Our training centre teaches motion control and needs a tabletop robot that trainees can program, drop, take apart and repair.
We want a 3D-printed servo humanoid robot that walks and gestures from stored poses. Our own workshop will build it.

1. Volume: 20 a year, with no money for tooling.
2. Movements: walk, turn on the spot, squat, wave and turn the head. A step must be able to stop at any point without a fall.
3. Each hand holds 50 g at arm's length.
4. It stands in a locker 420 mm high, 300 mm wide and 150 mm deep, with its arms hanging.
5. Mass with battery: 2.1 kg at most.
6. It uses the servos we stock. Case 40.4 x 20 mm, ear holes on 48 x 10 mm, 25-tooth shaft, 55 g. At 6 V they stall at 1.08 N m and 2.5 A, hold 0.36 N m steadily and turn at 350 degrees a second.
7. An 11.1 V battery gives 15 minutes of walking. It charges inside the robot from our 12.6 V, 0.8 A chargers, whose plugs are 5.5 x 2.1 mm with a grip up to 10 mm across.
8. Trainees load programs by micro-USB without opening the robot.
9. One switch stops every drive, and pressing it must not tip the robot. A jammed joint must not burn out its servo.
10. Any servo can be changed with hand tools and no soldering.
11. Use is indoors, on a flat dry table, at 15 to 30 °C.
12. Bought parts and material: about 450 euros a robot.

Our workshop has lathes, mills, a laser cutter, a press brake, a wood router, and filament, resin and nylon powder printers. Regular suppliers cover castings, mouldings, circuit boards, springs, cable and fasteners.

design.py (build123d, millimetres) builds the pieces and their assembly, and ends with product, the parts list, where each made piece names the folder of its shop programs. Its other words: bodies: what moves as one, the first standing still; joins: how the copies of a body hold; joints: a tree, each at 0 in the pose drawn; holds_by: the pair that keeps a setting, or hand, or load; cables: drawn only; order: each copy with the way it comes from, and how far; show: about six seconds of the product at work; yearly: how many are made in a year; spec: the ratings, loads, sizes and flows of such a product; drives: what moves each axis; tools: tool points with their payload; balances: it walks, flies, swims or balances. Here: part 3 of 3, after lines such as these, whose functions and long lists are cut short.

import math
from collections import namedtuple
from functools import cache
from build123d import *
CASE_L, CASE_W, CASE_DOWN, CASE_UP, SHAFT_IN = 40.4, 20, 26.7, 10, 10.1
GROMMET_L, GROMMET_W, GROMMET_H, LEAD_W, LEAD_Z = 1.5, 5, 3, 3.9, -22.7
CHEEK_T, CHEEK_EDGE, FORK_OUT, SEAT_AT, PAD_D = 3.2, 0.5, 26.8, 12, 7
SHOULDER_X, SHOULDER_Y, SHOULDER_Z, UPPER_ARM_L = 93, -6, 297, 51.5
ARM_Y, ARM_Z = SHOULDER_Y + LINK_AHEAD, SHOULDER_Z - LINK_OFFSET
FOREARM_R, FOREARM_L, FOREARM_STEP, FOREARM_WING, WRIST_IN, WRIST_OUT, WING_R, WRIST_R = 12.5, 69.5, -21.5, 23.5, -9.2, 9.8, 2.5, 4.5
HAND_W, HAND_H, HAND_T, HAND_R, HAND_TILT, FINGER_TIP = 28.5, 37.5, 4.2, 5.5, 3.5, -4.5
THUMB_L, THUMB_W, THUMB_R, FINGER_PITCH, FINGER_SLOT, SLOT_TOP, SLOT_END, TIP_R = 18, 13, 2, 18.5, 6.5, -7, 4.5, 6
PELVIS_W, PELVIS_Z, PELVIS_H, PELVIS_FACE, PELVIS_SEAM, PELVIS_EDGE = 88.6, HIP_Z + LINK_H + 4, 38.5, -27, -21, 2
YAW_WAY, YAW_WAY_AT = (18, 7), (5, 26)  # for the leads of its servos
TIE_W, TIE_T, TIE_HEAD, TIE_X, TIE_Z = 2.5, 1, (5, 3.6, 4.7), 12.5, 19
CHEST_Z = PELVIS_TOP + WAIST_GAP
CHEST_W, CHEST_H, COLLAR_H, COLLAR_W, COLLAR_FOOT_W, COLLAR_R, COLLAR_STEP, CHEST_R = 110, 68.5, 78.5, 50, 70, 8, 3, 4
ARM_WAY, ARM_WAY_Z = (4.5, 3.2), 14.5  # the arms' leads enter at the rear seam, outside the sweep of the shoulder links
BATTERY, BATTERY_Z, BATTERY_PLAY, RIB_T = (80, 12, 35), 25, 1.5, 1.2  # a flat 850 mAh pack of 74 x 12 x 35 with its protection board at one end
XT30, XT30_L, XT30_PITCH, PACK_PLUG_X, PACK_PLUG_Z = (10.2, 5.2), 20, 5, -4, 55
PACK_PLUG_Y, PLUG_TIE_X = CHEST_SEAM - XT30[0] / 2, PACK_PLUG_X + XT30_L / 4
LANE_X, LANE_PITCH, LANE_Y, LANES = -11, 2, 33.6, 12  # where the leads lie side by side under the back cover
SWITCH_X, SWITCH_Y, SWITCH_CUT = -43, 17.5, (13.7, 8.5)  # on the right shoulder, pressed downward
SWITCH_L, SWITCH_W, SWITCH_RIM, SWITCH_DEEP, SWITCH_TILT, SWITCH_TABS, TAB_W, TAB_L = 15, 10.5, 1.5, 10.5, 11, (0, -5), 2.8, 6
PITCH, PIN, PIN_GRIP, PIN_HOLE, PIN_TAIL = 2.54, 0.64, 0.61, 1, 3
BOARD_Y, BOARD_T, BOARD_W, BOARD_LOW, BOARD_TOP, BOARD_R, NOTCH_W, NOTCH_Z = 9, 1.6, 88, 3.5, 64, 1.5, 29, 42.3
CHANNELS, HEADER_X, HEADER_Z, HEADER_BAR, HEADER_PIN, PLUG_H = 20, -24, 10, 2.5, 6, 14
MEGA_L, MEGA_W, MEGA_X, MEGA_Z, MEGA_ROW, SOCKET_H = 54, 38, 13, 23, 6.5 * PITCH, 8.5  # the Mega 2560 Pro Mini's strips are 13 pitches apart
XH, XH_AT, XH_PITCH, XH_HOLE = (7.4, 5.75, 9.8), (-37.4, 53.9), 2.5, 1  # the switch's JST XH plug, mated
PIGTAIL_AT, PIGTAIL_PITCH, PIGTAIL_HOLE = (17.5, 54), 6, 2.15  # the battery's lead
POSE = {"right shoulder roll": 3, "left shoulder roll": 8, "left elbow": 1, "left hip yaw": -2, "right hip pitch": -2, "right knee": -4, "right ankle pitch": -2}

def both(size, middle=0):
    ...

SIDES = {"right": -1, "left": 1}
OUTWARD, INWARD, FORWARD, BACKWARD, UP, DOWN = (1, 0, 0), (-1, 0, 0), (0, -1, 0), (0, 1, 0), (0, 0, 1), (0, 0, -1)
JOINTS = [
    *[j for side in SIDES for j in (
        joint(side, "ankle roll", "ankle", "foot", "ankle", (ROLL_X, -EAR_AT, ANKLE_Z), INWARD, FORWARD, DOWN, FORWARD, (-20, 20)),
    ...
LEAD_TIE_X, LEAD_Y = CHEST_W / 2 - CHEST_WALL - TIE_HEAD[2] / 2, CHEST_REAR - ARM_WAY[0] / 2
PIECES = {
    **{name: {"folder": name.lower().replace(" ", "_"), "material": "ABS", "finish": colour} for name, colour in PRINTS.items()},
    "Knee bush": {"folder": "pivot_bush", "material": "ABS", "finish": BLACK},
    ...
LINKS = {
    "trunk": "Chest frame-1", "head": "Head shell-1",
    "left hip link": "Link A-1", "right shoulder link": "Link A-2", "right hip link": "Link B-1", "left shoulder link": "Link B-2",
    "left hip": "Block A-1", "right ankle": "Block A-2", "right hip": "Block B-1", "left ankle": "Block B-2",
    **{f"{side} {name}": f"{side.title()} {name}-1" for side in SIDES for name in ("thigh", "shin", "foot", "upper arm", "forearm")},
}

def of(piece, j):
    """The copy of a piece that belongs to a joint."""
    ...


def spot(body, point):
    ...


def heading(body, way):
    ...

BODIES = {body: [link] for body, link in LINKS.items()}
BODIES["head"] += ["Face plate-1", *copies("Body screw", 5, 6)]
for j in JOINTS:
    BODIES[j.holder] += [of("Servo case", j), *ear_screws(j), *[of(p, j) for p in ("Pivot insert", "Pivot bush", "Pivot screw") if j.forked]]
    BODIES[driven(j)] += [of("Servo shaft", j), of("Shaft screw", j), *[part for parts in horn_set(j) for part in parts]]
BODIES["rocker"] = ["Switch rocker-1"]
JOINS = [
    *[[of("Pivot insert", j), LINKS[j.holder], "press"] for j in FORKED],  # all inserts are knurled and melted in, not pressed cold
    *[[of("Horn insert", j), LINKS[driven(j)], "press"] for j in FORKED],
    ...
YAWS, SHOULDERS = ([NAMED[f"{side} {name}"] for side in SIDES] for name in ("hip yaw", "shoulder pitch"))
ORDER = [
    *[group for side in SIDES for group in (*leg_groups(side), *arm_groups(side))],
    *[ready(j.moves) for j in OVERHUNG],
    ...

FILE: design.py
# ---------------------------------------------------------------- cables
# A point of a lead: its body, its place in the straight pose, the axis along which its three wires lie side by side, and perhaps its direction.
# Outside the trunk the leads hang free, though each point is given a body
# Leads are 300 long, those of the ankles 450; what is spare lies folded under the back cover and isn't drawn
# An elbow's lead is tied with 160 or more free outside the chest, of which the shoulder's whole range takes 130; the loop hangs behind the arm
WIRE_D, POWER_D, WIRE_BEND = LEAD_W / 3, 2.2, 3.5  # 0.33 and 1.5 mm2 of copper; a bend's radius in diameters
WIRES = ("#4a2415 plastic", "#b8261a plastic", "#e8761e plastic")  # ground, 6 V, signal
PLUG_Y, PLUG_BEND, LANE_BEND = BOARD_Y + BOARD_T + HEADER_BAR + PLUG_H, 8, 5.5


def into_chest(s, level):
    """An arm's lead runs straight through the notch in the chest's side and through its tie; level: 1 the upper, -1 the lower."""
    return [("trunk", s * x, LEAD_Y, CHEST_Z + ARM_WAY_Z + level * (WIRE_D + 0.1) / 2, "y", (-s, 0, 0)) for x in (CHEST_W / 2 + 1, LEAD_TIE_X - TIE_W / 2)]


ROUTES = {
    "right ankle roll": [("ankle", -14, 15, 29.5, "z"), ("ankle", -1, 24, 43, "y"), ("shin", 10, 30, 67, "x"), ("shin", 14, 34, 86, "x"), ("thigh", 8, 36, 108, "x"), ("thigh", -1, 36, 130, "x"), ("hip", -10, 38, 144, "y"), ("hip", -32, 52, 152, "y"), ("hip", -32, 54, 172, "y"), ("hip link", -19, 38, 203, "y")],
    "right ankle pitch": [("ankle", -34.5, -28, 56, "x"), ("ankle", -38, -27.5, 64.5, "x"), ("shin", -40, -18, 68.5, "x"), ("shin", -40, 8, 68, "x"), ("shin", -40, 22, 80, "x"), ("thigh", -37, 23, 102, "x"), ("thigh", -28, 32, 118, "x"), ("hip", -19, 36, 145, "x"), ("hip", -20, 40, 178, "y"), ("hip link", -16, 39, 204, "y")],
    "right knee": [("thigh", -34.5, 13, 102.5, "z"), ("thigh", -44, 33, 105, "z"), ("thigh", -48, 52, 115, "x"), ("hip", -43, 62, 142, "x"), ("hip", -26, 62, 176, "x"), ("hip link", -14, 47, 204, "y")],
    "right hip pitch": [("hip", -35, -29.5, 145, "x"), ("hip", -36.5, -29, 136, "x"), ("hip", -32, -18, 130.5, "x"), ("hip", -29, 6, 131, "x"), ("hip", -26, 35, 136, "x"), ("hip", -21, 45, 160, "x"), ("hip", -16, 46, 186, "y"), ("hip link", -10, 43, 207, "y")],
    "right hip roll": [("hip", -15, 14, 172.5, "z"), ("hip", -12.5, 23, 176, "z"), ("hip link", -13, 42, 178, "y"), ("hip link", -20, 52, 190, "y"), ("hip link", -11, 39, 207, "y")],
    "right hip yaw": [("trunk", -27, -23.8, 240.7, "z", OUTWARD), ("trunk", -15, -18, 238, "z"), ("trunk", -6, 0, 234, "z")],
    "left ankle roll": [("ankle", 16, 14.5, 29.5, "z"), ("ankle", 14, 25, 42, "y"), ("shin", 10, 37, 64, "x"), ("shin", 1, 40, 93, "x"), ("thigh", -2, 42, 113, "x"), ("thigh", 0, 42, 129, "x"), ("hip", 8, 42, 145, "y"), ("hip", 13, 41, 166, "y"), ("hip link", 7, 42, 195, "y"),
                        ("trunk", 9, 47, 216, "y"), ("trunk", 17, 48, 224, "y"), ("trunk", 23, 46, 215, "y"), ("trunk", 11, 40, 210, "y")],
    "left ankle pitch": [("ankle", 33, -28, 56, "x"), ("ankle", 31.5, -27.5, 64.5, "x"), ("shin", 31, -18, 68.5, "x"), ("shin", 32, 8, 68, "x"), ("shin", 33, 27, 74, "x"), ("shin", 32, 34, 90, "x"), ("thigh", 28, 37, 107, "x"), ("hip", 25, 39, 138, "x"), ("hip", 25, 39, 178, "x"), ("hip link", 18, 39, 200, "x")],
    "left knee": [("thigh", 33.4, 13, 102, "z"), ("thigh", 32, 28, 108, "x"), ("thigh", 21, 31, 128, "x"), ("hip", 8, 28, 145, "x"), ("hip", 5, 30, 158, "x"), ("hip", 12, 48, 172, "x"), ("hip link", 31, 60, 187, "y"), ("hip link", 25, 48, 203, "y"), ("trunk", 13, 39, 211, "y")],
    "left hip pitch": [("hip", 35, -29.5, 145, "x"), ("hip", 38.5, -29.5, 136, "x"), ("hip", 37.5, -15, 126.5, "x"), ("hip", 36, 12, 127, "x"), ("hip", 30, 33, 134, "x"), ("hip", 22, 35, 153, "x"), ("hip", 15, 35, 172, "x"), ("hip link", 15, 36, 200, "x")],
    "left hip roll": [("hip", 15, 13.5, 172.5, "z"), ("hip", 5, 23, 176, "y"), ("hip link", 2, 40, 185, "x"), ("hip link", 6, 56, 197, "x"), ("hip link", 8, 46, 210, "x")],
    "left hip yaw": [("trunk", 27, -23.8, 240.7, "z", INWARD), ("trunk", 16, -17, 238, "z"), ("trunk", 14, 0, 234, "z")],
    "right shoulder pitch": [("trunk", -24.5, -2.5, 315, "x"), ("trunk", -25, 9, 316.3, "x"), ("trunk", -22, 17, 312.8, "x"), ("trunk", -13.5, 21, 299, "x"), ("trunk", -11.8, 29.4, 290.5, "x", BACKWARD)],
    "right shoulder roll": [("upper arm", -92, 15.5, 312, "x"), ("upper arm", -91, 24, 318, "x"), ("upper arm", -90, 34, 309, "x"), ("upper arm", -88, 36, 280, "x"), ("upper arm", -82, 35, 264, "z"), ("shoulder link", -70, 28, 262, "y"),
                            *into_chest(-1, 1), ("trunk", -41.5, 28, 266, "y"), ("trunk", -36.5, 32.5, 274, "y"), ("trunk", -37.5, LANE_Y, 287, "y", UP)],
    "right elbow": [("upper arm", -72, 15.5, 240.5, "z"), ("upper arm", -63, 22, 235, "z"), ("upper arm", -68, 32, 228, "z"), ("upper arm", -82, 42, 223, "z"), ("upper arm", -97, 56, 221, "y"), ("upper arm", -103, 63, 235, "y"), ("upper arm", -96, 55, 249, "y"), ("upper arm", -82, 39, 253, "y"), ("shoulder link", -69, 28, 257.5, "y"),
                    *into_chest(-1, -1), ("trunk", -40, 28, 264.3, "y"), ("trunk", -33.5, 30, 272, "y"), ("trunk", -36, 28.5, 282, "y"), ("trunk", -39.5, 30.5, 290.5, "y")],
    "left shoulder pitch": [("trunk", 24.5, -2.5, 315, "x"), ("trunk", 25, 9, 316.3, "x"), ("trunk", 21.5, 16, 312.5, "x"), ("trunk", 16.5, 22, 304, "x"), ("trunk", 13, 30.5, 298.5, "y"), ("trunk", 2, LANE_Y, 298, "y")],
    "left shoulder roll": [("upper arm", 93, 15.5, 313, "x"), ("upper arm", 98, 23.5, 321, "x"), ("upper arm", 101, 33, 311, "x"), ("upper arm", 98, 36, 280, "x"), ("upper arm", 86, 34, 265, "y"), ("shoulder link", 72, 26, 264, "y"),
                           *into_chest(1, 1), ("trunk", 42, 28, 265.5, "y"), ("trunk", 36, 33, 273, "y"), ("trunk", 33, LANE_Y, 290, "y"), ("trunk", 22, LANE_Y, 300.5, "y", INWARD)],

    "left elbow": [("upper arm", 72, 16, 240.5, "z"), ("upper arm", 63, 26, 236, "z"), ("trunk", 68, 40, 222, "y"), ("trunk", 54, 50, 212, "y"), ("trunk", 37, 56, 218, "y"), ("trunk", 40, 55, 236, "y"), ("trunk", 58, 43, 247, "y"), ("trunk", 65, 28, 257, "y"),
                   *into_chest(1, -1), ("trunk", 40.5, 28, 263.8, "y"), ("trunk", 33.5, 29.5, 272, "y"), ("trunk", 35.5, 29.5, 283, "y"), ("trunk", 35.5, 33, 294, "y"), ("trunk", 24, LANE_Y, 303, "y", INWARD)],
    "neck": [("trunk", -4.5, -17.5, 297, "z", INWARD), ("trunk", -13.5, -10, 301, "z"), ("trunk", -12.2, 10, 305, "z", BACKWARD), ("trunk", -10.9, 28, 305.7, "z", BACKWARD)],
}
LOOM = JOINTS[:LANES]  # the legs' leads leave under the back cover


def lead_points(j):
    """From the servo to its plug."""
    side, z = j.name.split()[0], CHEST_Z + HEADER_Z + JOINTS.index(j) * PITCH
    wide = j.out.cross(j.lead)
    points = [(j.holder, *(j.at + j.lead * (SHAFT_IN + GROMMET_L) + j.out * LEAD_Z), "xyz"[max(range(3), key=lambda k: abs(tuple(wide)[k]))], j.lead)]
    points += [(body if body == "trunk" else f"{side} {body}", *rest) for body, *rest in ROUTES[j.name]]
    s = -1 if j.name in ("right shoulder roll", "right elbow") else 1
    if j in LOOM:
        x = LANE_X + LOOM.index(j) * LANE_PITCH
        if j in YAWS:
            points += [("trunk", x, LANE_Y - LANE_BEND, PELVIS_Z + YAW_WAY_AT[1], "z", BACKWARD)]
        points += [("trunk", x, LANE_Y, PELVIS_Z + (YAW_WAY_AT[1] + LANE_BEND if j in YAWS else 14), "y", UP)]
        turn = min(z - LANE_BEND, CHEST_Z + MEGA_Z + MEGA_W / 3)
        points += [("trunk", x, LANE_Y, turn, "y", UP)]
    return points + [("trunk", HEADER_X + s * PLUG_BEND, LANE_Y, z, "y", (-s, 0, 0)), ("trunk", HEADER_X, PLUG_Y, z, "x", FORWARD)]


def directions(places, given):
    return [Vector(way).normalized() if way else ((places[k + 1] - places[k]).normalized() + (places[k] - places[k - 1]).normalized()).normalized() for k, way in enumerate(given)]


def ribbon(j):
    """The three wires of a servo's flat lead."""
    points = lead_points(j)
    places = [Vector(p[1:4]) for p in points]
    ways = directions(places, [p[5] if len(p) > 5 else None for p in points])
    wides, last, before = [], Vector(1, 0, 0), ways[-1]
    for point, way in zip(reversed(points), reversed(ways)):
        carried = last - (before + way) * (last.dot(way) / (1 + before.dot(way)))
        hint = Vector(*(float(a == point[4]) for a in "xyz"))
        wide = (hint - way * hint.dot(way)).normalized()
        last, before = wide * math.copysign(1, wide.dot(carried)), way
        wides.insert(0, last * (WIRE_D if wides else PITCH))
    return [{"d": WIRE_D, "finish": colour, "through": [[p[0], spot(p[0], place + wide * k), heading(p[0], way)] for p, place, way, wide in zip(points, places, ways, wides)]}
            for k, colour in zip((-1, 0, 1), WIRES)]


def wire(d, colour, *places):
    """A single wire inside the trunk: straight runs between the places, with a bend at each corner."""
    places, r = [Vector(p) for p in places], WIRE_BEND * d
    ways = [(b - a).normalized() for a, b in zip(places, places[1:])]
    points = [(places[0], ways[0])]
    for corner, a, b in zip(places[1:], ways, ways[1:]):
        half = math.radians(a.get_angle(b)) / 2
        run, cut = r * math.tan(half), r / math.cos(half) - r
        points += [(corner - a * run, a), (corner + (b - a).normalized() * cut, (a + b).normalized()), (corner + b * run, b)]
    return {"d": d, "finish": f"{colour} plastic", "through": [["trunk", spot("trunk", p), heading("trunk", w)] for p, w in [*points, (places[-1], ways[-1])]]}


PACK_END, PACK_LEAD_Z, PACK_LOOP = -BATTERY[0] / 2, CHEST_Z + BATTERY_Z + 10, 10
LINE_Z, PLUG_ENDS, TAB_Z = CHEST_Z + PACK_PLUG_Z, both(XT30_L, PACK_PLUG_X), CHEST_Z + CHEST_H - SWITCH_DEEP - TAB_L + 1
POLES = [(colour, PACK_PLUG_Y - s * XT30_PITCH / 2, CHEST_Z + PIGTAIL_AT[1] + s * PIGTAIL_PITCH / 2) for colour, s in (("red", 1), ("black", -1))]
SUPPLY = [  # no lead ends on a cover; the pack's own lies in a loop, so that its half of the plug can be drawn off and lifted out
    *[wire(POWER_D, colour, (PACK_END, y, PACK_LEAD_Z), (PACK_END - PACK_LOOP, y, PACK_LEAD_Z), (PACK_END - PACK_LOOP, y, LINE_Z), (PLUG_ENDS[0], y, LINE_Z)) for colour, y, z in POLES],
    *[wire(POWER_D, colour, (PLUG_ENDS[1], y, LINE_Z), (PIGTAIL_AT[0], y, z), (PIGTAIL_AT[0], BOARD_Y, z)) for colour, y, z in POLES],
    *[wire(WIRE_D, "black", (x, BOARD_Y + BOARD_T + XH[2], CHEST_Z + XH_AT[1]), (x, over[1], CHEST_Z + XH_AT[1]), over, (SWITCH_X + tab, SWITCH_Y + TAB_W / 2, TAB_Z))
      for x, tab, over in zip(both(XH_PITCH, XH_AT[0]), SWITCH_TABS[::-1], ((-49, 28, 301), (-46, 32, 309)))],
]


# ---------------------------------------------------------------- the show
LEG_AXES, ARM_AXES = ("hip yaw", "hip roll", "hip pitch", "knee", "ankle pitch", "ankle roll"), ("shoulder pitch", "shoulder roll", "elbow")
HANGING, OUTSTRETCHED, GUARD = (0, 8, 0), (-20, 95, 0), (60, 8, 45)  # an arm
SOFT_KNEE, SQUAT = (0, 0, 20, 40, 20, 0), (0, 0, 35, 75, 40, 0)  # a leg


def stance(seconds, neck=0, **limbs):
    """A pose, counted from standing straight; a limb's angles are in the order of its axes."""
    angles = {"neck": neck}
    for side in SIDES:
        limb = (*limbs[f"{side}_leg"], *limbs.get(f"{side}_arm", HANGING))
        angles |= {f"{side} {name}": angle for name, angle in zip(LEG_AXES + ARM_AXES, limb)}
    return {"move": {name: angle - POSE.get(name, 0) for name, angle in angles.items()}, "seconds": seconds}


# A step: the standing leg and the free leg, by where the free foot is. The trunk leans 18 degrees over the standing leg, with that arm out,
# before the other foot lifts and until it has landed; the standing knee bends so that the free foot still reaches the floor.
STEP = {
    "behind": ((1, 16, 42, 85, 51, 2), (-1, -15, -8, 2, 18, -3)),
    "beside": ((0, 13, 35, 79, 49, 5), (0, -12, -3, 2, 10, -6)),
    "lifted": ((0, 14, 25, 58, 36, 4), (12, -12, -4, 2, 5, -6)),
    "ahead": ((0, 14, 28, 76, 50, 4), (0, -13, 0, 0, 2, -5)),
}
SHIFT_TIME, SWING_TIME = 0.9, 0.4  # the weight passes from foot to foot while both are down


def step_on(side, other, start, end, seconds):
    arms = {f"{side}_arm": OUTSTRETCHED, f"{other}_arm": GUARD}
    return [stance(time, -SIDES[side] * 20, **dict(zip((f"{side}_leg", f"{other}_leg"), STEP[place])), **arms) for place, time in ((start, seconds), ("lifted", SWING_TIME), (end, SWING_TIME))]


def on_both(seconds, legs, neck=0, **arms):
    return stance(seconds, neck, left_leg=legs, right_leg=legs, **arms)


SHOW = [
    on_both(0.3, SOFT_KNEE), *step_on("left", "right", "beside", "ahead", 0.6), *step_on("right", "left", "behind", "beside", SHIFT_TIME), on_both(0.6, SOFT_KNEE),
    on_both(0.6, SQUAT, left_arm=(90, 20, 55), right_arm=(90, 20, 55)),  # with the hands before the chest
    *[on_both(seconds, (0,) * len(LEG_AXES), -45, right_arm=(0, 125, elbow), left_arm=(0, 35, 35)) for seconds, elbow in ((0.8, -25), (0.3, 30), (0.3, -25))],  # wave
    {"move": {j.name: 0 for j in JOINTS}, "seconds": 0.8},
]

product = {
    "name": "3D-printed servo humanoid robot",
    "yearly": 20,
    "pieces": PIECES,
    "bodies": BODIES,
    # Each range is that of the joint's own two links; only the stored poses keep one leg off the other, and the hands off hips and chest.
    "joints": [{"name": j.name, "type": "hinge", "on": j.on, "moves": j.moves, "at": spot(j.on, j.at + j.out * SEAT_AT), "axis": heading(j.on, j.axis),
                "range": [end - POSE.get(j.name, 0) for end in j.range]} for j in JOINTS]
    + [{"name": "power switch", "type": "hinge", "on": "trunk", "moves": "rocker", "at": [SWITCH_X, SWITCH_Y, CHEST_Z + CHEST_H + SWITCH_RIM / 2], "axis": BACKWARD, "range": [-2 * SWITCH_TILT, 0],
        "holds_by": ["Switch rocker-1", "Switch housing-1"]}],
    "joins": JOINS,
    # The rated torque is a third of the stall torque. On one leg, from lift-off to set-down, hip roll, knee and ankle pitch each hold 0.33 N m at most,
    # with the robot at 1,880 g and its centre of mass 13 or more inside the sole's edge, 9 as the leg flexes; so the step can be halted anywhere.
    "drives": [{"joint": j.name, "by": [of("Servo case", j), of("Servo shaft", j)], "rated": 0.36, "peak": 1.08, "speed": 350, "brake": False} for j in JOINTS],
    "tools": [{"on": LINKS[f"{side} forearm"], "at": spot(f"{side} forearm", (s * (SHOULDER_X + SLOT_END), ARM_Y, ARM_Z - UPPER_ARM_L - FOREARM_L - HAND_H + HAND_T)), "payload_kg": 0.05} for side, s in SIDES.items()],
    "balances": True,
    # Rails; every lead ends in a plug on the servo board, but the battery's, which is soldered to it and has its plug tied to the bulkhead.
    #   11.1 V from the battery (38 A): 3 A walking, 10 A with all 19 servos running; the controller starts them one by one. It passes the battery's XT30 plug,
    #     the 15 A fuse F1 and the transistor Q1 (60 A), and goes by an inner plane of the board to the converter J1.
    #   The rocker switch is the stop: its thin pair to J6 turns Q1 off, and with it all drives.
    #   12.6 V, 0.8 A from a charger for three cells, by the socket J7 in the left shoulder, the resettable fuse F2, the diode D3 and F1. The battery stays in,
    #     and its own board balances it and ends the charge.
    #   6 V, 30 A (50 A peak) from the converter, against 17.1 A running and 47.5 A stalled: by the board's pour and a resettable fuse for each channel (F10 to F29)
    #     to the middle pins of the header. A fuse holds 1.1 A and trips at 2.2 A, so it cuts a jammed servo off. The converter loses 2 W in walking, under the back's vents.
    #   5 V, 0.08 A for the controller from the regulator U1, which the switched 11.1 V feeds; pin A0 reads the battery's voltage.
    # Each servo holds its own driver and potentiometer, has no brake, and draws 0.9 A running and 2.5 A stalled through its own three-wire lead and 3 A plug.
    # Controller pins: 2 to 7 right leg and 8 to 13 left leg (ankle roll, ankle pitch, knee, hip pitch, hip roll, hip yaw),
    #   14 to 16 right arm and 17 to 19 left arm (shoulder pitch, shoulder roll, elbow), 20 neck, 21 spare.
    "cables": [*[strand for j in JOINTS for strand in ribbon(j)], *SUPPLY],
    "order": ORDER,
    "show": SHOW,
    "spec": {"size": [None, None, 370], "volts": 11.1, "grams": 1695},
}
